**Product:** mobile floor-cleaning robot with display trays and a screen

**Who needs it and why**
- A city transport authority runs small shops in its stations. Their floors need sweeping and mopping during opening hours, and the aisles have no room for extra displays.
- It buys by tender, against figures that it can measure. Shop staff, not technicians, look after the machine.

**What it must do**
- Sweep at least 350 mm wide and mop at least 280 mm wide in one pass.
- Carry at least 4 l each of clean and waste water.
- Work 3 hours on a charge at 130 W average.
- Travel at 0.7 m/s or more, and stop within 300 mm on wet tile.
- Carry 3 kg on each of two trays, in packs up to 160 mm tall.
- Show a screen of 9 inches or more, its middle at least 900 mm up, tilted by hand.

**Where it works**
- At most 450 mm wide and long, 1,250 mm high and 32 kg dry.
- Turns on the spot in a 600 mm aisle.
- Ramps to 4°, door strips to 8 mm.
- Indoors, on wet floors. Drinks spilled in a tray must not reach the electrics.
- Daily emptying and rinsing without tools.
- Emergency stop to EN ISO 13850.

**What it must fit**
- The authority's charging docks: two contacts 107 mm apart, 108 mm above the floor, for a 25.2 V battery at 5 A. A full charge within 5 hours.
- Screen fixing: VESA 75.

**Cost and making**
- 1,000 a year, at a works cost of €2,600.
- The maker is a small builder of cleaning machines. It buys no press dies for metal parts, and assembles by hand.

# The design

**What the brief amounts to**

1. **Load cases.** At 27.5 kg dry, with 6 kg of goods and 4.7 kg of water, the robot weighs 38.2 kg, or 375 N. A 4° ramp pulls back with 375 × sin 4° = 26 N. I allow 11 N for rolling and 10 N for mop drag: 47 N in all.

**Turning in a 600 mm aisle**

2. **Drive wheels on the drum's centre line.** The body is a drum of 195 mm radius. Its side brushes stand at (±130, −112) and reach 74 mm, so their tips turn in a circle of 2 × (171.6 + 74) = 491 mm. With the axle 80 mm further back, that circle grows to 612 mm and the aisle is too narrow.

3. **Hub motors on sprung arms.** Each wheel needs 47 / 2 × 0.057 = 1.3 N m. A bought hub motor gives 2.5 N m rated, and its 134 rpm on a 114 mm wheel is 0.8 m/s. Four swivel casters on solid spacers carry the body. Rigid wheels would hang in the air over a hollow, so each wheel sits on an arm that lets it rise 6 mm and drop 11 mm. The spring, shortened from 63 to 47 mm at 5.4 N/mm, gives 86 N. With the lever of 60 to 80 mm and the wheel's own weight, that is about 82 N on the floor.

4. **Brakes that close without power.** Two brakes of 2 N m hold 4 / 0.057 = 70 N, against 26 N on the ramp. Wet tyres slip at about 41 N, still above the 29 N with the ballast. A key switch opens them so that a stopped robot can be pushed.

**Cleaning wider than the middle of the machine**

5. **Side brushes feed a short roller.** Between the wheels there are 264 mm, which the roller shares with its bearings and belt, so its rows of bristle are only 142 mm long. The side brushes sweep 408 mm across and overlap the roller's rows by 15 mm at each end. A belt of 12 to 30 teeth turns the 2,600 rpm motor into 1,040 rpm at the roller.

6. **A mop roller, not two discs.** Two 140 mm discs would also cover 280 mm, but a disc keeps the same dirty face on the floor. A roller can be scraped and wetted at every turn. It is 320 mm long and 44 mm in diameter, with its gearmotor inside. A stainless blade presses 1.5 mm into the nap, and the water runs into a trough that slides out.

7. **Mop pressure and lift.** Two springs give about 6.4 N each; with the unit's weight I expect 21 N on the floor. An eccentric with 8 mm throw raises the roller 15 mm for ramps and strips. At about 50 N it needs 50 × 0.008 = 0.4 N m, and about 0.1 more for friction; the self-locking gearmotor gives 0.6.

8. **Two tanks side by side.** Each is about 153 × 152 mm inside and 215 mm in mean length: 5.0 l, or about 4.7 l after draft and the hand pocket. The waste cap is 46.6 mm across and the clean side's wall hole 45.2 mm, so dirty water cannot be plugged into the clean circuit.

**Seeing all round under a mast**

9. **Four thin posts round the scanner.** A 50 mm mast standing on the lid, with the scanner 100 mm in front of it, would hide one wedge of 29°, half a metre wide at 1 m. Four 12 mm posts on a 124 mm square each hide 8°, or 0.14 m at 1 m. The cables rise in front of three posts, where they hide nothing more.

10. **The mast's load is limited by tipping.** Sideways, the laden robot tips at about 375 × 150 / 1,127 = 50 N at the upper stop button. That bends the 50 × 2 mm tube at its socket with 34 N m, or about 10 MPa. Even trebled at a screw hole, this is far below the 170 MPa at which 6063-T6 yields, and the tube also carries the cables of the screen and the button.

11. **Spills run outward.** Each tray has a collar round the mast that tops out 26 mm above the underside; the handle openings start at 24 mm. Open holes in trays and lid have plugs or grommets, and a foam ring seals the gap under the scanner.

**Touching people and shelves last**

12. **Sensors first, bumper last.** At 0.8 m/s the laden robot carries 12 J, too much for 6 mm of bumper travel. Scanner, sonar and two look-ahead floor sensors therefore slow it first. The bumper trips after 1.2 mm and meets rubber after 4 mm.

**Making 1,000 a year without press dies**

13. **Steel plates carry everything.** A moulded chassis would need a large tool, and a new one for each change. Two 4 mm plates, laser cut and joined by four 210 mm uprights, need none.
   - Sheet brackets and mop frame: laser cut and bent. Stainless 304 where water stands.
   - Swing arms, forks, bumper brackets, mast socket, mast cap, tray collar and screen arm: aluminium, laser cut, sawn, milled or turned, with holes drilled in jigs.
   - Pins, shafts, posts: from bar. Mast and mop core: from tube.
   - Shell and skirt: PC-ABS. Covers, trays and ducts: ABS. Tanks: PP, hot-plate welded. Windows, light guide and bumper: PC. All but the tanks' sawn handles are moulded, so walls are even and faces drafted.
   - One tray mould serves both levels, and one dock mould both tanks.

14. **Bought parts.** Motors, pumps, fan, casters, bearings, battery, sensors, computer, display, filter, brushes, tank caps.

**Cables and hoses**

- Boards lie dry on the deck under the lid. Two trunks go down through grommets in front of the splash wall.
- Leads of sensors bonded in the shell come up through notches in its flange and are plugged from above.
- Hoses drop from the docks and run under the tank shelf.

**Assembly**

1. Bolt uprights, front casters, forks, bumper brackets and brush drives to the base plate.
2. Fit wheel arms, springs and travel stops.
3. Add sweeping roller, mop lift, mop unit, rear casters and pumps.
4. Build shelf, splash wall, docks and fan aside; screw them down from below.
5. Add deck and boards; lower the shell; fit bumper, skirt and lid.
6. Add foot, lower tray, mast, upper tray, screen arm, upper stop button and screen.
7. Raise the battery from below; slide in bin, tanks, trough and mop roller.

**Service**

- Daily: the rear panel comes off its magnets; tanks and bin slide out. Behind the side door the trough slides out, and one thumb screw frees the mop roller.
- Sweeping roller: tanks out, robot on its side, four thumb screws.

**Check against the brief**

| Target | Verdict |
|---|---|
| Sweep 350, mop 280 mm | Met: 408 and 320 |
| Water 4 l each | Clean met: about 4.7. Waste missed with the float vent at the middle of its cap, 122 mm above the tank's floor: about 3.8 l. The vent must sit 10 mm higher, for 4.1 l; to be tested |
| 3 h at 130 W | Met: 25.2 × 20 / 130 = 3.9 h, 3.5 h with a tenth kept back; the pack is due for change at 86% of its capacity |
| 0.7 m/s | Met: 0.8, or 0.7 as held for stopping |
| Stop in 300 mm, wet | Open at 0.8 m/s: braking unloads the wheels to 69 N each, so at friction 0.3 it takes 300 mm, or 330 with the ballast, plus reaction. Speed must be held to 0.7 m/s, which makes 255 mm with the ballast; to be tested |
| 3 kg a tray | To be tested |
| Packs 160 mm tall | Met: 188 mm between lower rim and upper tray |
| Screen 9 inch, 900 mm up, tilting | Met: 10.1 inch, 999 mm or more, 0 to 45° |
| 450 × 450 × 1,250 mm | Met: 408 × 400 × 1,127 as drawn, 448 × 440 with the wider stance |
| 32 kg dry | Met: 27.5 as drawn; the ballast may only fill it up to 32 |
| 600 mm aisle | Met: 491 as drawn, at most 548 with the brushes 20 mm further out both ways |
| 4° ramp | Met dry: 2 × 82 × 0.5 = 82 N of grip for 47 N, or 52 N with the ballast. Wet to be tested: 49 N at friction 0.3, so the mop is lifted there |
| 8 mm strips | To be tested: the casters need a run-up, as a standing push exceeds the grip, and the roller's bearing seats clear a strip by only 0.5 mm. If it sticks or scrapes, larger casters must lift the frame |
| Spills, wet floors | To be tested, with spray from below too |
| Daily care without tools | Met: magnets, and one thumb screw at the mop roller |
| EN ISO 13850 | To be tested, once the stop circuit is worked out to reach at least PL c. A palm reaches the upper stop button: it tops out at 1,127 mm, 1,127 − 1,094 = 33 mm above the screen |
| Dock contacts, charge in 5 h | Contacts met: pads at 107 and 108 mm. Charge to be tested: 20 Ah / 5 A = 4 h, plus the slower last part |
| VESA 75 | Met: four M4 holes on a 75 mm square |
| €2,600 | Not costed; the parts must be priced before release. Served by plates without dies, the shared tray and dock moulds, and bought hub motors |

**Trade-offs, and what must still change**

- A push of about 30 N at the screen, diagonally forward, can tip the empty robot, and about 40 N the laden one. At the upper stop button 30 × 1,021 / 1,127 = 27 N and 40 × 1,021 / 1,127 = 36 N are enough. Wheels and casters must stand 20 mm further out all round, about all that the 450 mm allow, and low ballast must bring the robot up to 32 kg. Its tipping edge then lies about 128 mm from the middle, which makes 314 × 128 / 1,021 = 39 N empty at the screen, and 314 × 128 / 1,127 = 36 N at the upper stop button; pushing at both must prove it enough.
- The stop button sits low at the rear, 93 mm up, because the service panel takes the space above. It suits a shoe better than a hand, so a second one, wired in series with it, stands on top of the mast, where a palm can press it down clear of the tilted screen.
- The mast therefore rises behind the screen's upper edge. With the hinge 64 mm in front of the mast's middle, the screen at 45° would close to 3 mm from the tube and trap a finger; at 86 mm it leaves 25 mm.
- Soft brush tips stand outside the drum.
- It backs at 0.1 m/s at most, since the look-ahead sensors face forward.
- With a dead battery the brakes stay shut and the robot must be dragged, by the grips in the drum's sides: the 91 N that this takes, 70 for the brakes and 21 for rolling and the mop, don't tip it there, but at the screen they would.
- Some 25 moulded shapes are the largest tooling risk.

I haven't yet drawn the wider stance and the ballast into the model that follows, whose sizes and weight the numbered points use, and I won't release it until both are in. For the stance, the drum, both plates and the cable ways have to be laid out anew, with the charging pads still 107 mm apart and the roller's rows 20 mm longer at each end, or the brushes leave 5 mm unswept beside them; the ballast then gets a place, and what the wider frame leaves of the 32 kg.

design.py (build123d, millimetres) builds the pieces and their assembly, and ends with product, the parts list, where each made piece names the folder of its shop programs. Its other words: bodies: what moves as one, the first standing still; joins: how the copies of a body hold; joints: a tree, each at 0 in the pose drawn; stops: copies that meet at the end of a range; couples: gears, screws, belts and cables; followers: pushed along until they touch; rolls: how it runs on the floor; springs: their two ends; cables: drawn only; order: each copy with the way it comes from, and how far; show: about six seconds of the product at work; along: threaded on before the wire is fixed; bends: pressed aside as the other moves; carries: the load of its use; yearly: how many are made in a year; spec: the ratings, loads, sizes and flows of such a product; drives: what moves each axis; tools: tool points with their payload. Part 1 of 5:

FILE: design.py
"""Floor-cleaning robot with two display trays and a tilting screen. The front is -y; angles round the drum count from the front toward +x."""

from functools import cache
from math import acos, atan2, cos, degrees, hypot, radians, sin, sqrt, tan

from build123d import *


# ---------------------------------------------------------------- sizes: drum
DRUM_R, SKIRT_Z, SHELL_TOP, DRUM_TOP = 195, 22, 301, 325
DRUM_DRAFT = 0.6  # the drum narrows upward so that its core can draw
SHELL_WALL, WALL, REBATE, GAP = 3.5, 3, 1.5, 0.4
INNER_ROUND, OUTER_ROUND, RIB_ROUND = 0.5, 1.5, 0.25  # corner radii of the mouldings, in walls
FLANGE_R, SHELL_SCREW_R, SHELL_SCREW_ANGLES = 172, 180, (-125, -70, 70, 125, 180)
HARNESS_ANGLES, HARNESS_NOTCH = (-79, -24, 24, 79), (24, 186)  # the leads of what is bonded in the shell come up through its flange
SEAM_Z, SEAM_ANGLES, SEAM = 64, (90, 233), (1, 0.5)  # the line round the lower rear: width and depth
COVER_R, COVER_EDGE = 194, 12
WELL_R, WELL_D = 58, 16.5  # screw wells under the lower tray
PLUG_HOLE, POST_HOLE, CABLE_HOLE, SEAL_SQUEEZE = 12, 16, 11, 0.6  # each hole in the trays and the lid has a plug or a grommet, against spills
SCANNER_SEAL, SCANNER_SEAT = (76, 65, 2), 1.5  # a foam ring, and the bosses that limit its squeeze

LIGHT_Z, LIGHT_H, LIGHT_ANGLE, PANEL_ANGLE = 293, 8, 60, 58.5

# Openings in the drum: the side that they face, place across, height, width, tallness, corner radius
GRIP = (0, 0, 213, 104, 34, 16.5)
SIDE_WINDOW = (0, 0, 104, 34, 148, 12)
FRONT_COVER, FRONT_COVER_Y = (0, 0, 205, 56, 40, 19.5), 194.5  # it lies on the skin: the wall behind it stays whole, for the melt's sake
WALL_SLOT = (90, 0, 65, 14, 60, 6)
DOOR = (-90, -75.5, 55, 93, 110, 3)
DOOR_BUTTON = (-90, -74, 32, 37, 37, 18)
DOOR_NOTCH = (-90, -95, 107, 8, 6, 2)
PANEL = (180, 0, 201, 331, 174, 10)
SWITCH_CUP = (180, 0, 93, 100, 38, 18.5)
LIP, GRIP_FLOOR, CUP_FLOOR, DISH_FLOOR, CUP_WALL = 4, 171, 185, 170, 2
STOP_HEAD = (24, 14)  # the mushroom stands 4 proud of the drum, for a palm or a shoe, and inside the circle that the bumper turns in
PANEL_POCKET, PANEL_POCKET_FLOOR, PANEL_WALL = (180, 0, 243, 96, 30, 8), 180, 2.5
PANEL_GROOVES, PANEL_MAGNET = range(135, 216, 20), (42, 126.5)  # the magnets meet the tank shelf's edge
SWITCH_PITCH, SWITCH_D, BARB, BARB_W, BARB_Y = 29, 16, 0.6, 16, 190.4
DOOR_LOBE, DOOR_LOBE_Z, DOOR_RING = (42, 108), 11, (2, 0.8)
MAGNET_Z, SILL_MAGNET_Y, LEDGE_Y = 97, 41, 95
PAD_ANGLE, PAD_Z, PAD_W, PAD_H, PAD_CORNER, PAD_T = 16, 108, 42, 31, 7, 2
SONAR_ANGLES, SONAR_Z, SONAR_SLOT, SONAR_PITCH = (-35, -11.5, 11.5, 35), 205, (5.5, 38), 10
INFRARED_ANGLE, INFRARED_Z, INFRARED_SLOT, VENT_Z, VENT_W = 40, 107, (35, 4), 96, 54
BAND_Z, BAND_END, BAND_T = (32, 68), -37.5, 3.5
BAND_R, BAND_Y, BAND_TIP = 197, -4, -47.5  # it stands 6 proud at the front and 3 at its tips
BUMPER_TRAVEL, BUMPER_TRIP, BUMPER_SWING = 6, 1.2, 1.7
BUMPER_PIN_X, BUMPER_PIN_Z, BUMPER_BOSS_Y, BUMPER_SLEEVE, BUMPER_SOCKET = 97, 54, -164, 6, 12
BUMPER_BUFFER = (11.5, 20, 10)  # bore, diameter and length; the bumper meets it after 4, and has 4 more before it is solid
SKIRT_END, SKIRT_FLANGE_R, SKIRT_LUG = -38, 188.5, 6.5  # the strip under the bumper is a piece of its own, so that the shell lifts off
SKIRT_POST_D, SKIRT_POST_AT = 12, [(0, -172.5), (-177, -47), (177, -47)]
BAND_RIB, BAND_RIB_EDGE = (10, 3), [(84, -160), (86, -164), (108, -164), (110, -156), (133, -140), (147.5, -126.5), (151.5, -118), (152.5, -103), (170, -77), (190, -57)]  # the rib gives way to the brackets and brush cups

# ---------------------------------------------------------------- sizes: mast, trays, screen
POST_D, POST_AT = 12, 62
FOOT_Z, FOOT_T, FOOT_SIDE = 371, 5, 150
MAST_D, MAST_WALL, MAST_TOP = 50, 2, 1100
MAST_CAP, MAST_FLAT, MAST_STOP_HEAD = (17, 14, 7), 24.6, (40, 24)  # the cap's inner radius, its depth in the tube and that of its screws; their seats on the tube; the upper stop button, above the tilted screen
TRAY_Z, TRAY_R, TRAY_H, TRAY_DRAFT = (378, 640), 191, 74, 0.8
TRAY_FLOOR, TRAY_HOLE, TRAY_SCREW_R, TRAY_ROUND = 8, 64, 40, 1.2
TRAY_HUB_T, TRAY_HUB_R = 5, (55, 95)  # the floor thickens toward the mast
TRAY_RIB, TRAY_RINGS, TRAY_FOOT = (1.4, 1, 12), (53, 120), 2.6  # the ribs' tip, its level and their number; the radii of two more; the rim's foot
TRAY_DAM = (26, 2.6, 0.6)  # height, wall and root radius of the collar round the mast; a spill runs out by the handles before it tops this
LOOK_AHEAD_AT, LOOK_AHEAD, LOOK_DOWN = (44, -164), (20, 14, 7), 50  # floor sensors behind the lower tray's rim; they see the floor 350 ahead of the front casters
TRAY_HANDLE = (0, 0, 37, 100, 26, 12.5)
TRAY_WINDOW_ANGLE, TRAY_WINDOW_Z, TRAY_WINDOW = 25, 36, (20, 46)
HUB_FLANGE_D, SOCKET_D, SOCKET_H, CROSS_Z, MAST_BORE = 100, 62, 60, 415, 50.3  # the bore takes the coated tube
CROSS_SINK, MAST_SET_Z, MAST_SET_ANGLES = 1, 428, (135, 225)
COLLAR_D, COLLAR_H, COLLAR_FLANGE, SLIT, PINCH_AT, PINCH_Z, PINCH_SEAT = 76, 30, 8, 3, 31, 22, 9
COLLAR_KEY_ANGLE, ARM_KEY_ANGLE, KEY_HOLE, LEAD_IN = 45, 180, 5.2, 0.5  # a set screw enters the mast, and fixes height and direction
SCREEN_W, SCREEN_H, SCREEN_T, SCREEN_WALL = 255, 168, 11, 2
SCREEN_SEAM_X, SCREEN_BUTTON, SCREEN_BUTTON_D = 108, (-40, -5.3), 6
LCD = (230, 150, 6)  # a 10.1 inch module
HUMP, HUMP_DEPTH, VESA = (130, 104), 24, 75
TILT, TILT_MAX, TILT_AT, TILT_REACH = 30, 45, (0, -86, 999), 44  # the tilted screen's edge stays 25 from the mast, for fingers
ARM_H, TONGUE, ARM_RING_D, LUG_X, ARM_TIP = 24, 20.8, 62, 41, 10
EAR_X, EAR_T, EAR_R, TILT_STOP_R = 12, 2, 22, 14
MAST_EXIT_Z = 945  # cable exit behind the screen
SCANNER_D, SCANNER_BASE, SCANNER_H, SCANNER_SCREW_R = 77, 16, 34, 28

# ---------------------------------------------------------------- sizes: frame
PLATE_Z, PLATE_T, PLATE_R, PLATE_FLAT = 80, 4, 190, 184
DECK_Z, DECK_T, DECK_R, DECK_FRONT_R, DECK_SIDE = 294, 4, 187, 172, 165
UPRIGHT_D, UPRIGHT_R, UPRIGHT_ANGLES = 12, 181, (62, 113)
SHEET, BRACKET_T = 1.5, 2
SHELF_TOP, SHELF_R, SHELF_HALF, SHELF_FRONT, SHELF_REAR, PILLAR_D = 126, 185, 160, -88, 178, 10
SPLASH_Y, SPLASH_HALF, SPLASH_FLANGE = -68, 152, 18
TRUNK_AT, TRUNK_D = (90, -120), 32
BATTERY, BATTERY_Y, BATTERY_Z = (164, 78, 98), 9, 21
SOCKET_X, BATTERY_RECESS, SOCKET_EAR = -50, (24, 14, 22), 14
CRADLE_X, CRADLE_FLANGE, CRADLE_EAR, STRAP_Z, STRAP_W = 82.5, 100, 16, 121, 30
CLINCH_D = 4.2  # hole for an M3 self-clinching nut or standoff
BUSH_PRESS, BUSH_PLAY = 0.08, 0.04  # a polymer bush closes by its oversize as it is pressed in, and then has its play
DOWEL_D, DOWEL_L, DOWEL_HOLE = 3, 8, 3.1
LEAD_HOLE, LEAD_BORE, LEAD_NECK, SENSOR_HOLE = 16, 13, 8, 7.5  # they pass the plugs of their leads

# ---------------------------------------------------------------- sizes: running gear
WHEEL_D, WHEEL_W, TRACK, AXLE_D = 114, 36, 300, 12
HUB_BRAKE = (20, 62, 15)  # bore, diameter and length; it lies inside the windings
ARM_X, ARM_T, PIVOT_Y, PIVOT_Z, PIVOT_D = 122.5, 15, -80, 52, 8
ARM_TOP, ARM_BELOW, TAIL_H, STOP_Y, ARM_RANGE = 17, 11, 10, 26, (-8.1, 4.5)  # the wheel rises 6 into its rubber on a step, and drops 11 where the floor falls away
FORK_W, FORK_WALL, FORK_H, FORK_L, FORK_MOUTH, FORK_DOWEL = 27.8, 5, 38, 24, 1, (6.5, -8)
SPRING_Y, SPRING_TOP, BRIDGE_T, BRIDGE_SPAN, BRIDGE_FOOT = -20, 116, 3, 36, 31
SUSPENSION_SPRING = dict(wire=2.0, outer=16, active_coils=11, free_length=63)  # 5.4 N/mm: 82 N at each wheel with its own weight, which leaves 110 N on the casters of the empty robot
BUFFER_D, BUFFER_H, STOP_LENGTH = 14, 4.5, 50
STOP_WASHER = (6.4, 12, 1.6)  # ISO 7089 M6: it backs the buffer, and is too large for the hole in the arm
BUMP_H = 17.5  # 0.5 above the arm, so that the wheels, 300 apart, take a push from the side after 0.2 degrees of lean
FRONT_CASTER, FRONT_CASTER_AT = (50, 12, 68), (42, -139.5)  # wheel, trail and height; their treads stay clear of the side brushes
REAR_CASTER, REAR_CASTER_AT = (40, 11, 60), (56, 148.5)
BUMPER_BRACKET_Y, BUMPER_BRACKET_W, BUMPER_LEG, BUMPER_BEAM_Y = (-150, -115), 20, 8, -108
BUMPER_GUIDE, BUMPER_SLOT, BUMPER_WINDOW = 6.4, 6.3, (11, 18, 3.5)
BUMPER_PIN_END = BUMPER_BEAM_Y - BUMPER_TRIP  # the pin breaks its switch's beam at a fifth of its travel
BUMPER_SPRING = dict(wire=0.7, outer=11, active_coils=4, free_length=19)
CLIFF_AT, CLIFF_H = [(24, -179), (162, -69), (92, 152)], 22

# ---------------------------------------------------------------- sizes: sweeping and suction
BRUSH_AT, BRUSH_R, BRUSH_MOTOR_Z, BRUSH_EAR, BRUSH_MOTOR_SCREW = (130, -112), 74, 27, 22, 8.5  # the tufts reach 9 past the drum
ROLLER_Y, ROLLER_D, ROLLER_HALF, ROLLER_PRESS, ROLLER_HOOD, MOUTH_Y, GUARD_Z = -60, 50, 82, 3, 28.5, -100.5, 9
DUCT_WALL, THROAT_HALF, THROAT_Y, THROAT_TOP = 2.5, 38, -72.5, 121
BEARING_X, BELT_X, BELT_W, ROLLER_MOTOR_Z, ROLLER_MOTOR_X, BELT_SET = 85.5, 100, 6, 105, 91, 1
ROLLER_MOTOR_L, MOTOR_TAIL = 50, 1  # the shaft stands out at the rear, for the anvil when the pulley is pressed on
PULLEY_D = (7.1, 18.6)  # GT2, 12 and 30 teeth; pulleys and belt are drawn without them
SEAT_D, CASE_END, CASE_WALL, CHIMNEY_W = 27, 121, 1.9, 14.4  # the bearing seat runs on round the pulley, and a chimney round the belt
BRISTLE_HALF = 71  # the side brushes' tips pass the ends of the rows
OUTER_BEARING_X, ROLLER_HEX, ROLLER_SOCKET, ROLLER_SHIFT = 111.5, 10, 7, 7.5  # the roller slides off its spindle's hexagon and comes down; pulley and belt stay
BIN, BIN_WALL, STANDPIPE_H, FILTER_H = (120, 90, 90), 2, 58, 12
BIN_TAB, BIN_HOOK = (45, 36), 24
FAN_DECK_Z, FAN_Y, FAN_D, FAN_SCREW_R = 231, -116, 80, 30

# ---------------------------------------------------------------- sizes: mop and water
MOP_Y, MOP_D, MOP_HALF, CORE_D, CORE_BORE = 80, 44, 160, 36, 30
DRIVE_PLUG_WALL, MOP_HEX_DEPTH, MOP_HEX_ROUND = 2.2, 12.2, 1  # the motor's 8 hexagon and its socket have rounded corners
MOP_SWING, SCRAPE, SCRAPE_ANGLE = (-1.25, 9.4), 1.5, 60  # it follows a hollow of 2, and lifts 15; the blade presses into the nap
SCRAPER_T, SCRAPER_KNEE, SCRAPER_LIP, SCRAPER_HALF = 0.8, (102.6, 38), (111.9, 45.5), 144
SCRAPER_PITCH, SCRAPER_WINDOW = 46, (34, 100.3, 45)  # length, front edge and top of the windows that let the water through
HOOD_Z, HOOD_END, HOOD_HALF, HOOD_REAR, HOOD_LOW, HOOD_EAR, HOOD_EAR_TOP, HOOD_BREAK = 50, 162, 148, 116, 15, 11.5, 62, 0.4
MOP_PIVOT, MOP_PIN_D, MOP_ARM_HALF, MOP_ARM_Y, MOP_ARM_LOW = (172, 38), 6, 24, (78, 121, 179), 31  # the arm: its front end, where its flanges begin, its rear end
HANGER_Y, HANGER_X, MOP_PIN_HOLE = (160, 178), 25.2, 6.03  # the pin is bright bar, h9
STUB_L, STUB_SHIELD, STUB_SCREW_R, MOP_MOTOR_L = 9.5, 1.3, 6.5, 75
TROUGH_Y, TROUGH_Z, TROUGH_HALF, TROUGH_WALL, TROUGH_BACK = (98.3, 103.8, 114.2), (25.5, 37), (160.5, 150), 1.5, 48.8  # y: front of the rim, front of the floor, back
DRIP_BAR, DRIP_WALL, DRIP_PITCH, DRIP_COUNT = (294, 9.2, 11.5), 2, 14, 21
ELBOW_X, DRAIN, DRAIN_D, DRAIN_STEM = 93, (60, 107.9), 5, 5.5
DRAIN_SOCKET, SPIGOT_Z, SPIGOT_L, SPIGOT_IN = (4.5, 8.5, 10), 42.5, 16, 7.5  # the socket's bore, diameter and reach; the trough's spigot plugs into it
MOP_SPRING_X, CAM_D, CAM_W, CAM_THROW, CAM_Y, CAM_Z, LIFT_FACE = 60, 25, 8, 8, 90, 100, 12.5
YOKE_Y, YOKE_Z, YOKE_HALF = (75, 113, 138), 106.3, 10  # y: its tip, its leg, the end of its foot
MOP_SPRING = dict(wire=1.0, outer=16, active_coils=4, free_length=38)
PUMP_X, PUMP_Y, PUMP_Z, PUMP_BARB = 99, 88, 102, 6
TANK_X, TANK_H, TANK_WALL, TANK_DRAFT, TANK_SEAM, TANK_FACE = (2, 159), 156, 2.2, 0.6, -58, 6.2
TANK_R, TANK_BACK, NECK_X, NECK_OFFSET, NECK_D, NECK_L = 185, 174, 112, 46, 36, 20
POCKET_X, POCKET, HANDLE = 44, (58, 80, 28), (16, 96, 8)
CAP_D, WALL_HOLES = (44, 46.6), (45.2, 48)  # clean and waste: the waste cap does not pass the wall on the clean side
DOCK_D, DOCK_DEPTH, DOCK_FLOOR, DOCK_EAR, DOCK_PIN_Z = 53, 23, 35, 33, 26.5
OUTLET_AT, OUTLET_D, OUTLET_THREAD, OUTLET_BORE, DOCK_L = (0, -3.2), 6, 7.5, 3.2, 49
O_RING, O_RING_Z = (9.5, 2), -13.5
HATCH_Z, HATCH_D, HATCH_THREAD, HATCH_FLANGE, HATCH_DEPTH = 73, 112, 104, (124, 1.5), 10  # the waste tank is wiped out through it
POT_MAGNET, MAGNET_PILOT = (16, 4.5), (2.2, 8.5)

# ---------------------------------------------------------------- sizes: boards
BOARD, BOARD_T, BOARD_HOLES, STANDOFF = (140, 66), 1.6, (65, 28), 8
CONTROLLER_AT, POWER_AT, COMPUTER_AT, COMPUTER_HOLES = (0, -110), (-114, 0), (112, 0), (26, 40)
DRIVER_AT, SPEAKER_Y, LEVEL_X = (-111, 239), -117, 70
# Side-entry plugs at the edges of the two boards, from each board's middle
POWER_PLUGS = {"battery": (-61, 10), "drive": (-65, -13), "dock": (-44, -26), "cleaning": (-26, -28), "logic": (14, -30), "main switch": (-14, 30), "stop": (2, 30), "mast stop": (48, -30), "reset": (16, 30), "brakes": (-52, 30), "computer": (67, 8), "screen": (67, -8)}
CONTROLLER_PLUGS = {
    "right brush": (-53, -30), "clean pump": (-42.5, -30), "lift": (-30, -30), "roller": (-13, -30), "mop": (4, -30), "fan": (19.5, -30), "waste pump": (30.5, -30), "left brush": (41.5, -30), "light": (52.5, -30),
    "right floor": (-67, -16), "right side": (-67, -4), "right tank": (-67, 7), "servo bus": (-67, 17.5), "left floor": (67, -16), "left side": (67, -4), "left tank": (67, 7), "sonar": (67, 18),
    "cleaning": (-42, 26), "logic": (-22, 30), "computer": (30, 30),
}


# ---------------------------------------------------------------- features that many pieces share
CUT, KEEP = Mode.SUBTRACT, Mode.INTERSECT
SIDES = (-1, 1)
NOSE = {"-z": Rot(0, 0, 0), "+z": Rot(180, 0, 0), "+x": Rot(0, -90, 0), "-x": Rot(0, 90, 0), "+y": Rot(90, 0, 0), "-y": Rot(-90, 0, 0)}  # where a screw's tip points


def polar(r, angle):
    return r * sin(radians(angle)), -r * cos(radians(angle))


def both(points):
    """Points on the +x side, with their twins on the -x side first."""
    return [(s * p[0], *p[1:]) for s in SIDES for p in points]


def block(x0, x1, y0, y1, z0, z1, mode=Mode.ADD):
    with Locations(((x0 + x1) / 2, (y0 + y1) / 2, (z0 + z1) / 2)):
        Box(abs(x1 - x0), abs(y1 - y0), abs(z1 - z0), mode=mode)


def rod(d, a, b, at=((0, 0),), along="z", mode=Mode.ADD):
    """Cylinders from a to b along an axis; at gives the two other coordinates, in x, y, z order."""
    m = (a + b) / 2
    with Locations(*[{"z": (u, v, m), "y": (u, m, v), "x": (m, u, v)}[along] for u, v in at]):
        Cylinder(d / 2, abs(b - a), rotation={"z": (0, 0, 0), "y": (90, 0, 0), "x": (0, 90, 0)}[along], mode=mode)


def bore(d, a, b, at=((0, 0),), along="z"):
    rod(d, a, b, at, along, CUT)


def outline(points, plane=Plane.XY):
    """A closed profile through (u, v) or (u, v, corner radius)."""
    with BuildSketch(plane) as s:
        with BuildLine():
            Polyline(*[p[:2] for p in points], close=True)
        make_face()
        for u, v, r in (p for p in points if len(p) > 2):
            fillet(s.vertices().sort_by_distance((u, v, 0))[0], r)
    return s.sketch


def oblong(w, h, r, at=(0, 0), plane=Plane.XY):
    with BuildSketch(plane) as s:
        with Locations(at):
            RectangleRounded(w, h, r) if r else Rectangle(w, h)
    return s.sketch


def turned(profile, mode=Mode.ADD):
    """A profile of (r, z) revolved about z."""
    revolve(outline(profile, Plane.XZ), Axis.Z, mode=mode)


def drafted(w, h, r, z0, z1, draft=1, at=(0, 0), mode=Mode.ADD):
    """A rounded box that is w x h at z0 and narrows toward z1."""
    plane = Plane.XY.offset(z0) if z1 > z0 else Plane((0, 0, z0), (1, 0, 0), (0, 0, -1))
    extrude(oblong(w, h, r, (at[0], at[1] if z1 > z0 else -at[1]), plane), abs(z1 - z0), taper=draft, mode=mode)


def floored(shape, r, axis=Axis.Z, end=0):
    """A solid with the edges of its first (0) or last (-1) face along an axis rounded."""
    return shape.fillet(r, shape.faces().sort_by(axis)[end].edges())


def tub(w, h, corner, z0, z1, r, draft=1, mode=Mode.ADD):
    """A drafted box whose edges at z1 are rounded to r."""
    with BuildPart() as box:
        drafted(w, h, corner, z0, z1, draft)
        fillet(box.edges().group_by(Axis.Z)[-1 if z1 > z0 else 0], r)
    add(box.part, mode=mode)


def at_level(edges, z):
    return edges.filter_by(lambda e: all(abs((e @ t).Z - z) < 0.001 for t in (0, 0.5, 1)))


def peg(d, z0, z1, at=((0, 0),), draft=1, mode=Mode.ADD):
    """Round bosses or cored holes of d at z0 that narrow toward z1."""
    h = abs(z1 - z0)
    add([Solid.make_cone(d / 2, d / 2 - h * tan(radians(draft)), h, Plane((x, y, z0), z_dir=(0, 0, z1 - z0))) for x, y in at], mode=mode)


def strip(points, t, plane, a, b, r=None):
    """Sheet of thickness t, bent with inside radius r along a centre line on plane, from a to b along the plane's normal."""
    with BuildSketch(plane.offset(a)) as s:
        with BuildLine():
            FilletPolyline(*points, radius=(r or t) + t / 2)
        trace(line_width=t)
    face = s.sketch.faces()
    extrude(face[0].fuse(*face[1:]).clean() if len(face) > 1 else face[0], b - a, dir=plane.z_dir)


def skin(z):
    return DRUM_R - (z - SKIRT_Z) * tan(radians(DRUM_DRAFT))


def drum(inset=0, z0=0, z1=DRUM_TOP):
    """The solid drum, inset from its skin."""
    return Solid.make_cone(skin(z0) - inset, skin(z1) - inset, z1 - z0, Plane.XY.offset(z0)).rotate(Axis.Z, 45)


def rim(z):
    return TRAY_R - (TRAY_H - z) * tan(radians(TRAY_DRAFT))


def bowl(inset=0, z0=0, z1=TRAY_H):
    """The solid tray, inset from its rim."""
    return Solid.make_cone(rim(z0) - inset, rim(z1) - inset, z1 - z0, Plane.XY.offset(z0)).rotate(Axis.Z, 45)


def port(opening, less=0, near=60, far=230, draft=0):
    """An opening's outline, less a margin, drawn out from near to far toward the side that it faces."""
    side, u, z, w, h, r = opening
    face = oblong(w - 2 * less, h - 2 * less, max(r - less, 0.5), (u, z), Plane.XZ.offset(near)).face()
    way = Vector(0, near - far, 0)
    return (Solid.extrude_taper(face, way, draft) if draft else Solid.extrude(face, way)).rotate(Axis.Z, side)


def facing(side, opening):
    return (side, *opening[1:])


def on_front(r, angle, z, w, h, corner, depth, play=GAP):
    """The opening, drawn toward the front, that takes a radial insert w x h reaching so deep into the wall."""
    a = radians(angle)
    return (0, (r - depth / 2) * sin(a), z, w * cos(a) + depth * abs(sin(a)) + play, h + play, corner)


def inlay(opening, proud=0.0):
    """The layer that fills an opening's rebate."""
    return (port(opening, GAP) & drum(-proud)) - drum(REBATE)


def on_rebate(edges, opening, within):
    """The edges on the floor of an opening's rebate that lie this far within its outline, or further."""
    inside = port(opening, within - 0.1)
    return edges.filter_by(lambda e: all(abs(hypot(q.X, q.Y) - skin(q.Z) + REBATE) < 0.01 and inside.is_inside(q) for q in (e @ 0.3, e @ 0.7)))


def sector(a, b, z0=0, z1=DRUM_TOP):
    """All that lies between two angles round the drum."""
    return extrude(outline([(0, 0), *(polar(500, a + (b - a) * k / 4) for k in range(5))], Plane.XY.offset(z0)), z1 - z0, dir=(0, 0, 1), mode=Mode.PRIVATE)


def light_band(height, outer, inner, angle):
    """A stretch of the light line between two insets; it narrows inward, for draft."""
    section = [(skin(LIGHT_Z) - inset, LIGHT_Z + s * (height / 2 - 0.04 * inset)) for inset, s in ((outer, -1), (outer, 1), (inner, 1), (inner, -1))]
    return revolve(outline(section, Plane.XZ), Axis.Z, 2 * angle, mode=Mode.PRIVATE).rotate(Axis.Z, -90 - angle)


# ---------------------------------------------------------------- places worked out from the sizes
PITCH = {3: 0.5, 4: 0.7, 5: 0.8, 6: 1.0}
PLATE_TOP, DECK_TOP, SHELF_Z, MAST_Z = PLATE_Z + PLATE_T, DECK_Z + DECK_T, SHELF_TOP - SHEET, FOOT_Z + FOOT_T
AXLE_Z, ROLLER_Z, MOP_Z, HOOD_TOP, SPLASH_FRONT = WHEEL_D / 2, ROLLER_D / 2 - ROLLER_PRESS, MOP_D / 2, HOOD_Z + SHEET, SPLASH_Y - SHEET
SCANNER_Z, SKIRT_TOP, HOOD_WALL, MOP_ARM_TOP = DRUM_TOP + SCANNER_SEAT, SKIRT_Z + WALL, HOOD_REAR - SHEET, HOOD_TOP + BRACKET_T
BOARD_Z, BIN_Y, BATTERY_FRONT, BATTERY_REAR = DECK_Z + STANDOFF, SPLASH_Y - BIN[1] / 2, BATTERY_Y - BATTERY[1] / 2, BATTERY_Y + BATTERY[1] / 2
BRUSH_TURN = degrees(atan2(BRUSH_AT[0], -BRUSH_AT[1]))
THROAT_MID = (MOUTH_Y + THROAT_Y) / 2
UPRIGHTS = both([polar(UPRIGHT_R, a) for a in UPRIGHT_ANGLES])
SHELL_SCREWS = [polar(SHELL_SCREW_R, a) for a in SHELL_SCREW_ANGLES]
WELLS = [polar(WELL_R, a) for a in range(0, 360, 90)]
POSTS = both([(POST_AT, -POST_AT), (POST_AT, POST_AT)])
SCANNER_SCREWS = [polar(SCANNER_SCREW_R, a) for a in (60, 180, 300)]
TRAY_SCREWS = [polar(TRAY_SCREW_R, a) for a in range(0, 360, 90)]
SOCKET_SCREWS = [polar(TRAY_SCREW_R, a) for a in range(45, 360, 90)]
VESA_HOLES = both([(VESA / 2, -VESA / 2), (VESA / 2, VESA / 2)])
MAST_CABLE, TRAY_CABLE, STOP_CABLE, SCREEN_CABLE = (POST_AT - 14, POST_AT - 14), (POST_AT - 14, 14 - POST_AT), (14 - POST_AT, POST_AT - 14), (0, -24)  # the first three right in front of posts, as the scanner sees them
TILT_STOP = (TILT_AT[1] + TILT_STOP_R * cos(radians(TILT_MAX / 2)), -TILT_STOP_R * sin(radians(TILT_MAX / 2)))
FRONT_CASTERS, REAR_CASTERS = both([FRONT_CASTER_AT]), both([REAR_CASTER_AT])
MAST_KEYS = [(COLLAR_KEY_ANGLE, TRAY_Z[1] + TRAY_FLOOR - PINCH_Z), (ARM_KEY_ANGLE, TILT_AT[2])]
PILLARS = both([(143, -70), (ARM_X, 50), (48, 128)])
FORK_SCREWS = both([(ARM_X, PIVOT_Y + s * 6.5) for s in SIDES])
FORK_DOWELS = [(s * ARM_X + k * FORK_DOWEL[0], PIVOT_Y + k * FORK_DOWEL[1]) for s in SIDES for k in SIDES]
BRIDGE_SCREWS = both([(ARM_X, SPRING_Y + s * BRIDGE_FOOT) for s in SIDES])
STOPS, PANEL_MAGNETS = both([(ARM_X, STOP_Y)]), both([PANEL_MAGNET])
BUMPER_PINS = both([(BUMPER_PIN_X, BUMPER_PIN_Z)])
BUMPER_SCREWS = both([(BUMPER_PIN_X, y - s * 7) for s, y in zip(SIDES, BUMPER_BRACKET_Y)])
SKIRT_SCREWS = SKIRT_POST_AT + BUMPER_SCREWS[::2]
BUMPER_SWITCHES, CLIFF_SENSORS = both([(BUMPER_PIN_X, BUMPER_BEAM_Y)]), both(CLIFF_AT)
SENSOR_SCREWS = [(x + s * 7.5, y) for x, y in BUMPER_SWITCHES + CLIFF_SENSORS for s in SIDES]
BRUSHES = both([BRUSH_AT])
BRUSH_CUP_SCREWS = both([(BRUSH_AT[0] + s * BRUSH_EAR * cos(radians(BRUSH_TURN)), BRUSH_AT[1] + s * BRUSH_EAR * sin(radians(BRUSH_TURN))) for s in SIDES])
HOUSING_BOSSES, GUARD_LUGS = both([(48, THROAT_MID), (62, ROLLER_Y + 10)]), both([(90, ROLLER_Y + s * 19) for s in SIDES])
MOTOR_FEET = [(80, ROLLER_Y + s * 21.5) for s in SIDES]
MOTOR_SCREWS = [(ROLLER_Y + s * 12.5, ROLLER_MOTOR_Z) for s in SIDES]
CRADLE_Y = (BATTERY_FRONT + 1, BATTERY_REAR - 3)
CRADLE_SCREWS = both([(CRADLE_FLANGE - 6, y - s * CRADLE_EAR / 2) for s, y in zip(SIDES, CRADLE_Y)])
BATTERY_SOCKET_SCREWS = [(SOCKET_X + s * SOCKET_EAR, BATTERY_FRONT - 6) for s in SIDES]
STRAP_SCREWS = [(0, BATTERY_Y + s * (BATTERY[1] / 2 + 10)) for s in SIDES]
MOP_SPRINGS, YOKE_SCREWS, MOP_ARM_SCREWS = both([(MOP_SPRING_X, MOP_Y)]), [(0, YOKE_Y[2] - k) for k in (6, 16)], both([(16, MOP_ARM_Y[0] + k) for k in (6, 16)])
HANGER_SCREWS, HANGER_DOWELS = both([(8, sum(HANGER_Y) / 2)]), both([(17, sum(HANGER_Y) / 2)])
END_SCREWS = [(MOP_Y + s * 5, HOOD_EAR_TOP - 4.5) for s in SIDES]
SCRAPER_SCREWS = [(k * SCRAPER_PITCH, (SCRAPER_KNEE[0] + SCRAPER_LIP[0]) / 2) for k in (-3, -1, 1, 3)]
STUB_SCREWS = [(MOP_Y + s * STUB_SCREW_R, MOP_Z) for s in SIDES]
DRIP_Z = TROUGH_Z[0] - DRIP_BAR[1] / 2
FEED, DRIP_HOLES = (-ELBOW_X, DRIP_Z), [((k - DRIP_COUNT // 2) * DRIP_PITCH, -0.8) for k in range(DRIP_COUNT)]
LIFT_FEET, LIFT_SCREWS = [(u, LIFT_FACE + 31) for u in (-8, 22)], [(-8, CAM_Z + 8), (21, CAM_Z + 8)]  # feet, from the cam: rearward, and to the right; screws: rearward from the cam, and height
LIFT_PLATE_SCREWS = [(-v, CAM_Y + u) for u, v in LIFT_FEET]
PUMP_SCREWS = both([(PUMP_X + s * 18, PUMP_Y + 26) for s in SIDES])
SPLASH_SCREWS = both([(80, SPLASH_Y - 11), (128, SPLASH_Y - 11)])
SPLASH_TOP_SCREWS = both([(118, SPLASH_Y - 11)])
DOCKS = [(s * NECK_X, SHELF_TOP + TANK_H / 2 + s * NECK_OFFSET + 0.4) for s in SIDES]
DOCK_SCREWS = [(x + s * DOCK_EAR, z) for x, z in DOCKS for s in SIDES]
FAN_SCREWS = [(x, y + FAN_Y) for x, y in (polar(FAN_SCREW_R, a) for a in (60, 180, 300))]
FAN_DECK_SCREWS = both([(52, FAN_DECK_Z + 12)])
DRIVER_SCREWS = [(DRIVER_AT[0] + a * 28, DRIVER_AT[1] + b * 42) for a in SIDES for b in SIDES]
SPEAKER_SCREWS, WHEEL_LEADS, MOP_LEAD = both([(20, SPEAKER_Y)]), both([(92.5, 0)]), (151, 68)
LEVEL_LEADS, HOSE_HOLES = both([(LEVEL_X - 1, 264)]), both([(ELBOW_X, PUMP_Y - 26)])
BOARD_CORNERS = [(a * BOARD_HOLES[0], b * BOARD_HOLES[1]) for a in SIDES for b in SIDES]
BOARD_SCREWS = [(CONTROLLER_AT[0] + u, CONTROLLER_AT[1] + v) for u, v in BOARD_CORNERS] + [(POWER_AT[0] - v, POWER_AT[1] + u) for u, v in BOARD_CORNERS]
BOARD_SCREWS += [(COMPUTER_AT[0] + a * COMPUTER_HOLES[0], COMPUTER_AT[1] + b * COMPUTER_HOLES[1]) for a in SIDES for b in SIDES]
PLATE_CLEAR = {DOWEL_D: FORK_DOWELS + HANGER_DOWELS, 3.4: SENSOR_SCREWS + SPEAKER_SCREWS + HOUSING_BOSSES, 4.5: PILLARS, 5.5: UPRIGHTS + FORK_SCREWS + BUMPER_SCREWS + SKIRT_POST_AT,
               SENSOR_HOLE: BUMPER_SWITCHES + CLIFF_SENSORS, 8.5: FRONT_CASTERS + REAR_CASTERS, LEAD_HOLE: BRUSHES + HOSE_HOLES + [(0, SPEAKER_Y)]}
PLATE_TAPPED = {3: BRUSH_CUP_SCREWS + MOTOR_FEET + STRAP_SCREWS + BATTERY_SOCKET_SCREWS + LIFT_PLATE_SCREWS + PUMP_SCREWS, 4: CRADLE_SCREWS + BRIDGE_SCREWS + HANGER_SCREWS, 5: STOPS, 6: MOP_SPRINGS}


# ---------------------------------------------------------------- the drum's skin
def band_window():
    with BuildPart() as p:
        turned([(185, 0), (205, 0), (205, BAND_Z[1] + 0.6), (185, BAND_Z[1] - 0.6)])
        extrude(outline([(-210, BAND_END + 1), (-150, BAND_END - 2), (150, BAND_END - 2), (210, BAND_END + 1), (210, -210), (-210, -210)]), 100, mode=KEEP)
    return p.part


def rear_seam():
    (w, deep), (a, b), r = SEAM, SEAM_ANGLES, skin(SEAM_Z)
    groove = [(r + deep, SEAM_Z - 0.7 * w), (r + deep, SEAM_Z + 0.7 * w), (r - deep, SEAM_Z + 0.3 * w), (r - deep, SEAM_Z - 0.3 * w)]
    return revolve(outline(groove, Plane.XZ), Axis.Z, b - a, mode=Mode.PRIVATE).rotate(Axis.Z, a - 90)


@cache
def make_drum_shell():
    pads = [on_front(skin(PAD_Z), s * PAD_ANGLE, PAD_Z, PAD_W, PAD_H, PAD_CORNER, REBATE, 2 * GAP) for s in SIDES]
    framed = [(facing(90 * s, GRIP), LIP) for s in SIDES] + [(facing(-90, SIDE_WINDOW), LIP), (WALL_SLOT, 3), (DOOR, LIP), (SWITCH_CUP, LIP)] + [(pad, 9) for pad in pads]
    scoops = [on_front(skin(VENT_Z), s * INFRARED_ANGLE, (VENT_Z + INFRARED_Z) / 2, VENT_W, 17, 3, 0) for s in SIDES]
    slots = [DOOR_NOTCH] + [on_front(skin(SONAR_Z), a + s * degrees(SONAR_PITCH / 2 / DRUM_R), SONAR_Z, *SONAR_SLOT, 1.5, SHELL_WALL) for a in SONAR_ANGLES for s in SIDES]
    slots += [on_front(skin(INFRARED_Z), s * INFRARED_ANGLE, INFRARED_Z, *INFRARED_SLOT, 1.5, SHELL_WALL, 0.6) for s in SIDES]
    slots += [on_front(skin(VENT_Z), s * INFRARED_ANGLE, VENT_Z, VENT_W - 8, 2, 1, SHELL_WALL) for s in SIDES]
    with BuildPart() as p:
        add(drum(0, SKIRT_Z, SHELL_TOP))
        add(floored(drum(SHELL_WALL, 0, SHELL_TOP - WALL), INNER_ROUND * WALL, end=-1), mode=CUT)
        bore(2 * FLANGE_R, DECK_Z, SHELL_TOP)
        bore(5, DECK_TOP, SHELL_TOP, SHELL_SCREWS)
        bore(11, DECK_TOP, SHELL_TOP, UPRIGHTS)
        notch = extrude(oblong(HARNESS_NOTCH[0], 40, 4, (0, 20 - HARNESS_NOTCH[1]), Plane.XY.offset(DECK_TOP)), WALL, mode=Mode.PRIVATE)
        add([notch.rotate(Axis.Z, a) for a in HARNESS_ANGLES], mode=CUT)
        add([port(o) - drum(REBATE) for o in [*scoops, *(o for o, _ in framed)]], mode=CUT)
        add([port(o, lip) - drum(SHELL_WALL + 1) for o, lip in framed] + [port(o) - drum(SHELL_WALL + 1) for o in slots], mode=CUT)
        fillet([e for o in (facing(-90, GRIP), facing(90, GRIP), SWITCH_CUP) for e in on_rebate(p.edges(), o, LIP)], INNER_ROUND * CUP_WALL)  # room for the cups' roots
        add([(port(PANEL) & sector(180 - PANEL_ANGLE, 180 + PANEL_ANGLE)) - drum(REBATE), port(PANEL, LIP) - drum(SHELL_WALL + 1)], mode=CUT)
        add([light_band(LIGHT_H, -1, REBATE, LIGHT_ANGLE), light_band(3.5, 0, SHELL_WALL + 1, LIGHT_ANGLE - 6) - [port((0, s * 53, LIGHT_Z, 10, 20, 1)) for s in SIDES]], mode=CUT)
        add([band_window(), rear_seam()], mode=CUT)
    return p.part


@cache
def make_skirt():
    """The strip under the bumper; five lugs tie it to the frame."""
    top, inner = BAND_Z[0], DRUM_R - SHELL_WALL
    with BuildPart() as p:
        turned([(SKIRT_FLANGE_R, SKIRT_Z), (DRUM_R, SKIRT_Z), (skin(top), top), (inner + 0.2, top), (inner, SKIRT_TOP, 1), (SKIRT_FLANGE_R, SKIRT_TOP)])
        for x, y in SKIRT_SCREWS:
            tip = hypot(x, y) - SKIRT_LUG
            root = SKIRT_LUG + (inner - tip) / 2
            lug = outline([(-SKIRT_LUG, -tip, 5), (-root, -inner), (root, -inner), (SKIRT_LUG, -tip, 5)], Plane.XY.offset(SKIRT_Z))
            extrude(lug.rotate(Axis.Z, degrees(atan2(x, -y))), WALL, dir=(0, 0, 1))
        extrude(outline([(-210, SKIRT_END), (-210, -210), (210, -210), (210, SKIRT_END)], Plane.XY.offset(SKIRT_Z)), top, taper=1, mode=KEEP)
        bore(5.5, SKIRT_Z, SKIRT_TOP, SKIRT_SCREWS)
    return p.part


@cache
def make_skirt_post():
    with BuildPart() as p:
        pillar(SKIRT_POST_D, PLATE_Z - SKIRT_TOP, 5, 12)
    return p.part


@cache
def make_top_cover():
    lean, well_wall = (DRUM_TOP - SHELL_TOP) * tan(radians(1.5)), (WELL_D - PLUG_HOLE) / 2
    with BuildPart() as p:
        turned([(0, DRUM_TOP), (COVER_R - lean, DRUM_TOP, COVER_EDGE), (COVER_R, SHELL_TOP), (COVER_R - WALL, SHELL_TOP), (COVER_R - WALL - lean, DRUM_TOP - WALL, COVER_EDGE - WALL), (0, DRUM_TOP - WALL)])
        peg(WELL_D, DRUM_TOP - 1, DECK_TOP, WELLS)
        peg(PLUG_HOLE, DRUM_TOP, DECK_TOP + WALL, WELLS, mode=CUT)
        fillet(at_level(p.edges(), DECK_TOP), OUTER_ROUND * well_wall)
        fillet([e for z in (DECK_TOP + WALL, DRUM_TOP - WALL) for e in at_level(p.edges(), z) if e.radius < WELL_D], INNER_ROUND * well_wall)  # the wells' floors and roots
        bore(4.5, DECK_TOP, DECK_TOP + WALL, WELLS)
        bore(POST_HOLE, DRUM_TOP - WALL, DRUM_TOP, POSTS)
        peg(6.5, DRUM_TOP, SCANNER_Z, SCANNER_SCREWS)
        bore(3.4, DRUM_TOP - WALL, SCANNER_Z, SCANNER_SCREWS)
        bore(16, DRUM_TOP - WALL, DRUM_TOP)
        bore(CABLE_HOLE, DRUM_TOP - WALL, DRUM_TOP, [MAST_CABLE, TRAY_CABLE, STOP_CABLE])
    return p.part


@cache
def make_scanner_seal():
    """Closed-cell foam."""
    outer, inner, t = SCANNER_SEAL
    with BuildPart() as p:
        rod(outer, 0, t)
        bore(inner, 0, t)
    return p.part


def panel_pocket(inset):
    """The finger pocket's body, inset from its back, with a rounded floor."""
    body = port(PANEL_POCKET, inset - PANEL_WALL, 200, PANEL_POCKET_FLOOR - PANEL_WALL + inset, 2)
    return floored(body, OUTER_ROUND * PANEL_WALL - inset, Axis.Y)


@cache
def make_service_panel():
    with BuildPart() as p:
        add(inlay(PANEL, 1) & sector(180.1 - PANEL_ANGLE, 179.9 + PANEL_ANGLE))
        add([port((180, 0, z, 300, 2, 0.9)) - drum(-0.4) for z in PANEL_GROOVES], mode=CUT)
        add(panel_pocket(0) & drum(0.5))
        add(panel_pocket(PANEL_WALL), mode=CUT)
        for x, z in PANEL_MAGNETS:  # their bosses' roots end at the sill
            add(Solid.make_cone(6.8, 7.1, 16, Plane((x, SHELF_REAR, z), z_dir=(0, 1, 0))) & drum(0.5))
        fillet(on_rebate(p.edges(), PANEL, LIP), INNER_ROUND * PANEL_WALL)
        for x, z in PANEL_MAGNETS:
            bore(10.1, SHELF_REAR, SHELF_REAR + 3, [(x, z)], "y")
            add(Solid.make_cone(4, 3.9, 9, Plane((x, SHELF_REAR, z), z_dir=(0, 1, 0))), mode=CUT)
    return p.part


@cache
def make_mop_door():
    (y0, y1), y, rear = DOOR_LOBE, UPRIGHTS[1][1], -DOOR[1] + DOOR[3] / 2 + 1
    face = -(abs(UPRIGHTS[1][0]) + UPRIGHT_D / 2)
    with BuildPart() as p:
        add(inlay(DOOR))
        add((port(DOOR, LIP + GAP) & drum(1)) - drum(SHELL_WALL))
        extrude(outline([(0, SKIRT_Z), (y0, SKIRT_Z, 20), (y0 + 20, DOOR_LOBE_Z, 20), (y1 - 15, DOOR_LOBE_Z, 20), (y1 + 2, SKIRT_Z, 10), (rear, SKIRT_Z), (rear, 120), (0, 120)], Plane.YZ), 220, both=True, mode=KEEP)
        add((port(DOOR_BUTTON, -DOOR_RING[0]) & drum(-DOOR_RING[1])) - drum(1))  # the raised ring round the orange dish
        add([port(DOOR_BUTTON) - drum(REBATE), port(DOOR_BUTTON, LIP), port(DOOR_NOTCH)], mode=CUT)
        for x, v, z in ((face, y, MAGNET_Z), (-PLATE_FLAT, SILL_MAGNET_Y, PLATE_Z + PLATE_T / 2)):  # magnet bosses, at an upright and at the base plate's edge
            add(Solid.make_cone(6.4, 6.7, 16, Plane((x, v, z), z_dir=(-1, 0, 0))) & drum(1))
            bore(10.1, x - 3, x + 5, [(v, z)], "x")
        add(port((-90, -LEDGE_Y, PLATE_TOP + 1.3, 16, 2.4, 0.5), 0, 180, 154, 0.6) & drum(1))  # ledge that lies on the base plate
    return p.part


def pocket(opening, floor, inset):
    """A cup's body, inset from its back, with a rounded floor."""
    body = port(facing(0, opening), LIP + 0.1 + inset, 200, floor - CUP_WALL + inset, 1)
    return floored(body, OUTER_ROUND * CUP_WALL - inset, Axis.Y, -1).rotate(Axis.Z, opening[0])


def cup(opening, floor):
    """A pocket with a flange that lies in the opening's rebate."""
    add(inlay(opening, 0.5))
    add(pocket(opening, floor, 0) & drum(1))
    add(pocket(opening, floor, CUP_WALL), mode=CUT)


@cache
def make_mop_button():
    """The orange dish that marks the door of the mop roller."""
    with BuildPart() as p:
        cup(DOOR_BUTTON, DISH_FLOOR)
    return p.part


@cache
def make_grip():
    with BuildPart() as p:
        cup(GRIP, GRIP_FLOOR)
        fillet(on_rebate(p.edges(), GRIP, LIP), INNER_ROUND * CUP_WALL)
    return p.part


@cache
def make_switch_cup():
    with BuildPart() as p:
        cup(SWITCH_CUP, CUP_FLOOR)
        fillet(on_rebate(p.edges(), SWITCH_CUP, LIP), INNER_ROUND * CUP_WALL)
        z, half = SWITCH_CUP[2], SWITCH_CUP[4] / 2 - LIP
        for s in SIDES:  # barbs that catch behind the drum's wall
            barb = [(BARB_Y - 4, half - 1), (BARB_Y - 4, half - 0.4), (BARB_Y - 0.6, half + BARB), (BARB_Y - 0.03, half + BARB), (BARB_Y, half - 1)]
            extrude(outline([(y, z + s * h) for y, h in barb], Plane.YZ), BARB_W / 2, both=True)
        bore(SWITCH_D + 0.2, CUP_FLOOR - CUP_WALL, CUP_FLOOR, [(k * SWITCH_PITCH, SWITCH_CUP[2]) for k in (-1, 0, 1)], "y")
    return p.part


@cache
def make_side_window():
    """Black to the eye, and clear to the line laser's infrared."""
    with BuildPart() as p:
        add(inlay(SIDE_WINDOW, 0.5))
    return p.part


@cache
def make_front_cover():
    """The flat oval between the inner sonar slots."""
    with BuildPart() as p:
        add(port(FRONT_COVER, GAP, FRONT_COVER_Y - 5, FRONT_COVER_Y, 1) - drum())
    return p.part


@cache
def make_light_guide():
    with BuildPart() as p:
        add(light_band(LIGHT_H - 2 * GAP, -0.5, REBATE, LIGHT_ANGLE - 0.1))
    return p.part


PAD_R = round(skin(PAD_Z) - REBATE, 1)


@cache
def make_charging_pad():
    """Rolled about a line along y; its hollow face touches z = 0 in the middle."""
    with BuildPart() as p:
        rod(2 * (PAD_R + PAD_T), -PAD_H, PAD_H, [(0, -PAD_R)], "y")
        bore(2 * PAD_R, -PAD_H, PAD_H, [(0, -PAD_R)], "y")
        extrude(oblong(PAD_W, PAD_H, PAD_CORNER), 10, both=True, mode=KEEP)
    return p.part

@cache
def make_bumper():
    """A ribbed band that floats on two pins: it slides back, and swings about either of them."""
    z0, z1, inner, (deep, t), z = BAND_Z[0] + 0.7, BAND_Z[1] - 0.7, BAND_R - BAND_T, BAND_RIB, BUMPER_PIN_Z
    with BuildPart() as p:
        turned([(inner - deep, z - t / 2 + 0.5), (inner + 1, z - t / 2), (inner + 1, z + t / 2), (inner - deep, z + t / 2 - 0.5)])
        for s in SIDES:
            edge = [(s * x, y - BAND_Y) for x, y in BAND_RIB_EDGE]
            extrude(outline([(edge[0][0], 0), *edge, (s * 210, edge[-1][1]), (s * 210, 0)]), 100, dir=(0, 0, 1), mode=CUT)
        turned([(inner, z0), (BAND_R, z0 + 0.25), (BAND_R, z1 - 0.25), (inner, z1)])
        block(-210, 210, BAND_TIP - BAND_Y, 210, 0, 100, CUT)
        y = BUMPER_BOSS_Y - BAND_Y
        for x, _ in BUMPER_PINS:
            seat, r = Plane((x, y, z), z_dir=(0, -1, 0)), BUMPER_BUFFER[1] / 2
            anvil = Solid.make_cone(r, r + 0.3, 20, seat) - Solid.make_cone(r - 2, r - 2.3, 20, seat)  # meets the buffer
            add([boss & Solid.make_cylinder(BAND_R - 1, 100) for boss in (Solid.make_cone(5.6, 6, 20, seat), anvil)])
            add(Solid.make_cone(4.6, 4.45, BUMPER_SLEEVE, Plane((x, y, z), z_dir=(0, 1, 0))))  # guides the spring
            bore(5.97, y + BUMPER_SLEEVE - BUMPER_SOCKET, y + BUMPER_SLEEVE, [(x, z)], "y")
    return p.part


# ---------------------------------------------------------------- trays, mast and screen
def tray_cells():
    """The hollows under the floor: one round the hub, and two rings of them between the ribs."""
    (tip, low, count), rings = TRAY_RIB, (*TRAY_RINGS, rim(0) - TRAY_FOOT + TRAY_RIB[0] / 2)
    pitch, cells = 360 / count, []
    for inner, outer in zip((0, *rings), rings):
        with BuildPart() as cell:
            with BuildSketch(Plane.XY.offset(low)) as s:
                Circle(outer - tip / 2)
                if inner:
                    Circle(inner + tip / 2, mode=CUT)
                    apex = tip / 2 / sin(radians(pitch / 2))
                    add(outline([(0, -apex), *((x, y - apex) for x, y in (polar(250, pitch / 2), polar(250, -pitch / 2)))]).face().located(Location()), mode=KEEP)
                    fillet(s.vertices(), WALL * INNER_ROUND)
            extrude(amount=TRAY_FLOOR - low, taper=1.5)
            fillet(cell.edges().group_by(Axis.Z)[-1], RIB_ROUND * WALL)
        cells += [cell.part.rotate(Axis.Z, (k + 0.5) * pitch) for k in range(count if inner else 1)]
    return cells


@cache
def make_tray():
    top, hub = TRAY_FLOOR + WALL, TRAY_FLOOR + TRAY_HUB_T
    with BuildPart() as p:
        add(bowl())
        add(floored(bowl(WALL, top, TRAY_H + 1), INNER_ROUND * WALL), mode=CUT)
        fillet(p.edges().group_by(Axis.Z)[-1], TRAY_ROUND)
        peg(2 * (rim(0) - TRAY_FOOT), TRAY_RIB[1], 0, draft=-3, mode=CUT)
        add(tray_cells(), mode=CUT)
        turned([(0, top), (TRAY_HUB_R[1], top), (TRAY_HUB_R[0], hub), (0, hub)])
        peg(TRAY_HOLE + 2 * TRAY_DAM[1], hub, TRAY_DAM[0])
        fillet(at_level(p.edges(), hub).sort_by(SortBy.RADIUS)[0], TRAY_DAM[2])
        peg(TRAY_HOLE + 0.6, TRAY_DAM[0], TRAY_FLOOR, mode=CUT)
        bore(5.5, TRAY_FLOOR, hub, TRAY_SCREWS)
        bore(PLUG_HOLE, TRAY_FLOOR, hub, POSTS)  # a key reaches the foot's screws through these, before they are plugged
        bore(PLUG_HOLE + 4, top, hub, POSTS)
        add([port(o) for o in tray_openings()], mode=CUT)
    return p.part


def tray_openings():
    return [facing(90 * s, TRAY_HANDLE) for s in SIDES] + [on_front(rim(TRAY_WINDOW_Z), s * TRAY_WINDOW_ANGLE, TRAY_WINDOW_Z, *TRAY_WINDOW, 2, WALL, 2 * GAP) for s in SIDES]


@cache
def make_tray_window():
    pane = (0, 0, TRAY_WINDOW_Z, *TRAY_WINDOW, 2)
    with BuildPart() as p:
        add((port(pane, -1.8) & bowl(WALL, TRAY_FLOOR + WALL + INNER_ROUND * WALL)) - bowl(WALL + 1.5))  # the flange ends above the round of the tray's floor
        add((port(pane) & bowl(0.3)) - bowl(WALL + 1))
        add(port(pane, 1.5) & bowl(WALL - 1), mode=CUT)
    return p.part


@cache
def make_foot_plate():
    with BuildPart() as p:
        extrude(oblong(FOOT_SIDE, FOOT_SIDE, 13), FOOT_T)
        bore(6.6, 0, FOOT_T, POSTS + SOCKET_SCREWS)
        bore(36, 0, FOOT_T)
    return p.part


def pillar(d, length, thread, depth):
    """A round bar, chamfered and tapped at both ends."""
    turned([(0, 0), (d / 2 - 0.4, 0), (d / 2, 0.4), (d / 2, length - 0.4), (d / 2 - 0.4, length), (0, length)])
    tapped(thread, depth, (0, 0, 0), (0, 0, 1))
    tapped(thread, depth, (0, 0, length), (0, 0, -1))


def tapped(d, depth, at, way):
    """A blind tapped hole, with the tap drill's extra depth and point."""
    core, deep = (d - PITCH[d]) / 2, depth + 3 * PITCH[d]
    with BuildPart() as hole:
        turned([(0, 0), (d / 2, 0), (d / 2, depth), (core, depth), (core, deep), (0, deep + core * 0.6)])
    add(hole.part.moved(Plane(at, z_dir=way).location), mode=CUT)


@cache
def make_post():
    with BuildPart() as p:
        pillar(POST_D, FOOT_Z - DECK_TOP, 6, 15)
    return p.part


CROSS_CSK = 11.3 + 2 * CROSS_SINK


@cache
def make_mast_socket():
    flange, r, z = TRAY_Z[0] + TRAY_FLOOR - MAST_Z, MAST_BORE / 2, CROSS_Z - MAST_Z
    with BuildPart() as p:
        turned([(r, 0), (HUB_FLANGE_D / 2, 0), (HUB_FLANGE_D / 2, flange), (SOCKET_D / 2, flange), (SOCKET_D / 2, SOCKET_H - 1), (SOCKET_D / 2 - 1, SOCKET_H), (r + 0.8, SOCKET_H), (r, SOCKET_H - 0.8)])
        bore(5, 0, flange, TRAY_SCREWS)
        bore(6, 0, flange, SOCKET_SCREWS)
        bore(5, -SOCKET_D, 0, [(0, z)], "x")
        bore(5.5, 0, SOCKET_D, [(0, z)], "x")
        add(Solid.make_cone(CROSS_CSK / 2, 0, CROSS_CSK / 2, Plane((SOCKET_D / 2, 0, z), z_dir=(-1, 0, 0))), mode=CUT)
        add([Solid.make_cylinder(3, SOCKET_D, Plane((0, 0, MAST_SET_Z - MAST_Z), z_dir=(*polar(1, a), 0))) for a in MAST_SET_ANGLES], mode=CUT)
    return p.part


@cache
def make_tray_collar():
    """Flange on z = 0; it is fitted barrel down. The slit lies along +y."""
    r, notch = MAST_BORE / 2, COLLAR_H - 2 * (COLLAR_H - PINCH_Z)
    with BuildPart() as p:
        turned([(r, 0), (HUB_FLANGE_D / 2, 0), (HUB_FLANGE_D / 2, COLLAR_FLANGE), (COLLAR_D / 2, COLLAR_FLANGE), (COLLAR_D / 2, COLLAR_H - 1), (COLLAR_D / 2 - 1, COLLAR_H), (r + 0.8, COLLAR_H), (r, COLLAR_H - 0.8)])
        bore(5, 0, COLLAR_FLANGE, SOCKET_SCREWS)
        block(-SLIT / 2, SLIT / 2, 0, HUB_FLANGE_D, 0, COLLAR_H, CUT)
        extrude(outline([(PINCH_SEAT, PINCH_AT - 5, 3), (45, PINCH_AT - 5), (45, 45), (PINCH_SEAT, 45)], Plane.XY.offset(notch)), COLLAR_H, dir=(0, 0, 1), mode=CUT)
        bore(5.5, 0, PINCH_SEAT + 1, [(PINCH_AT + 1.5, PINCH_Z)], "x")
        bore(5, -COLLAR_D, 0, [(PINCH_AT + 1.5, PINCH_Z)], "x")
        bore(5, -COLLAR_D, 0, [(0, PINCH_Z)], "y")
    return p.part


@cache
def make_mast():
    with BuildPart() as p:
        rod(MAST_D, 0, MAST_TOP - MAST_Z)
        bore(MAST_D - 2 * MAST_WALL, 0, MAST_TOP - MAST_Z)
        bore(5.2, -MAST_D, MAST_D, [(0, CROSS_Z - MAST_Z)], "x")
        bore(12, -MAST_D, 0, [(0, MAST_EXIT_Z - MAST_Z)], "y")
        for d, a, b in ((4.5, -MAST_D, MAST_D), (8.4, MAST_FLAT, MAST_D), (8.4, -MAST_D, -MAST_FLAT)):  # the cap's screws, and flat seats for their heads
            bore(d, a, b, [(0, MAST_TOP - MAST_CAP[2] - MAST_Z)], "x")
        add([Solid.make_cylinder(KEY_HOLE / 2, MAST_D, Plane((0, 0, z - MAST_Z), z_dir=(*polar(1, a), 0))) for a, z in MAST_KEYS], mode=CUT)
    return p.part


@cache
def make_mast_cap():
    """It carries the upper stop button. It rests on the tube's end, and two screws hold its skirt in the bore."""
    r, hole, (inner, deep, screw) = MAST_D / 2 - MAST_WALL - 0.1, SWITCH_D / 2 + 0.1, MAST_CAP
    with BuildPart() as p:
        turned([(hole, 0), (inner, 0), (inner, -deep), (r - 0.5, -deep), (r, 0.5 - deep), (r, 0), (MAST_D / 2, 0), (MAST_D / 2, WALL - 1), (MAST_D / 2 - 1, WALL), (hole, WALL)])
        bore(4, -MAST_D, MAST_D, [(0, -screw)], "x")
    return p.part


def screen_arm_outline():
    """A ring round the mast, a tongue to the hinge, and the pinch lug at its side."""
    reach = ARM_TIP - TILT_AT[1]
    with BuildSketch() as s:
        Circle(ARM_RING_D / 2)
        with Locations((0, -reach / 2)):
            RectangleRounded(TONGUE, reach, 2)
        with Locations(((LUG_X + 8) / 2, 0)):
            RectangleRounded(LUG_X + 8, TONGUE, 2)
        fillet([v for v in s.vertices() if abs(min(abs(v.X), abs(v.Y)) - TONGUE / 2) < 0.01 and abs(hypot(v.X, v.Y) - ARM_RING_D / 2) < 0.01], 6.5)
    return s.sketch
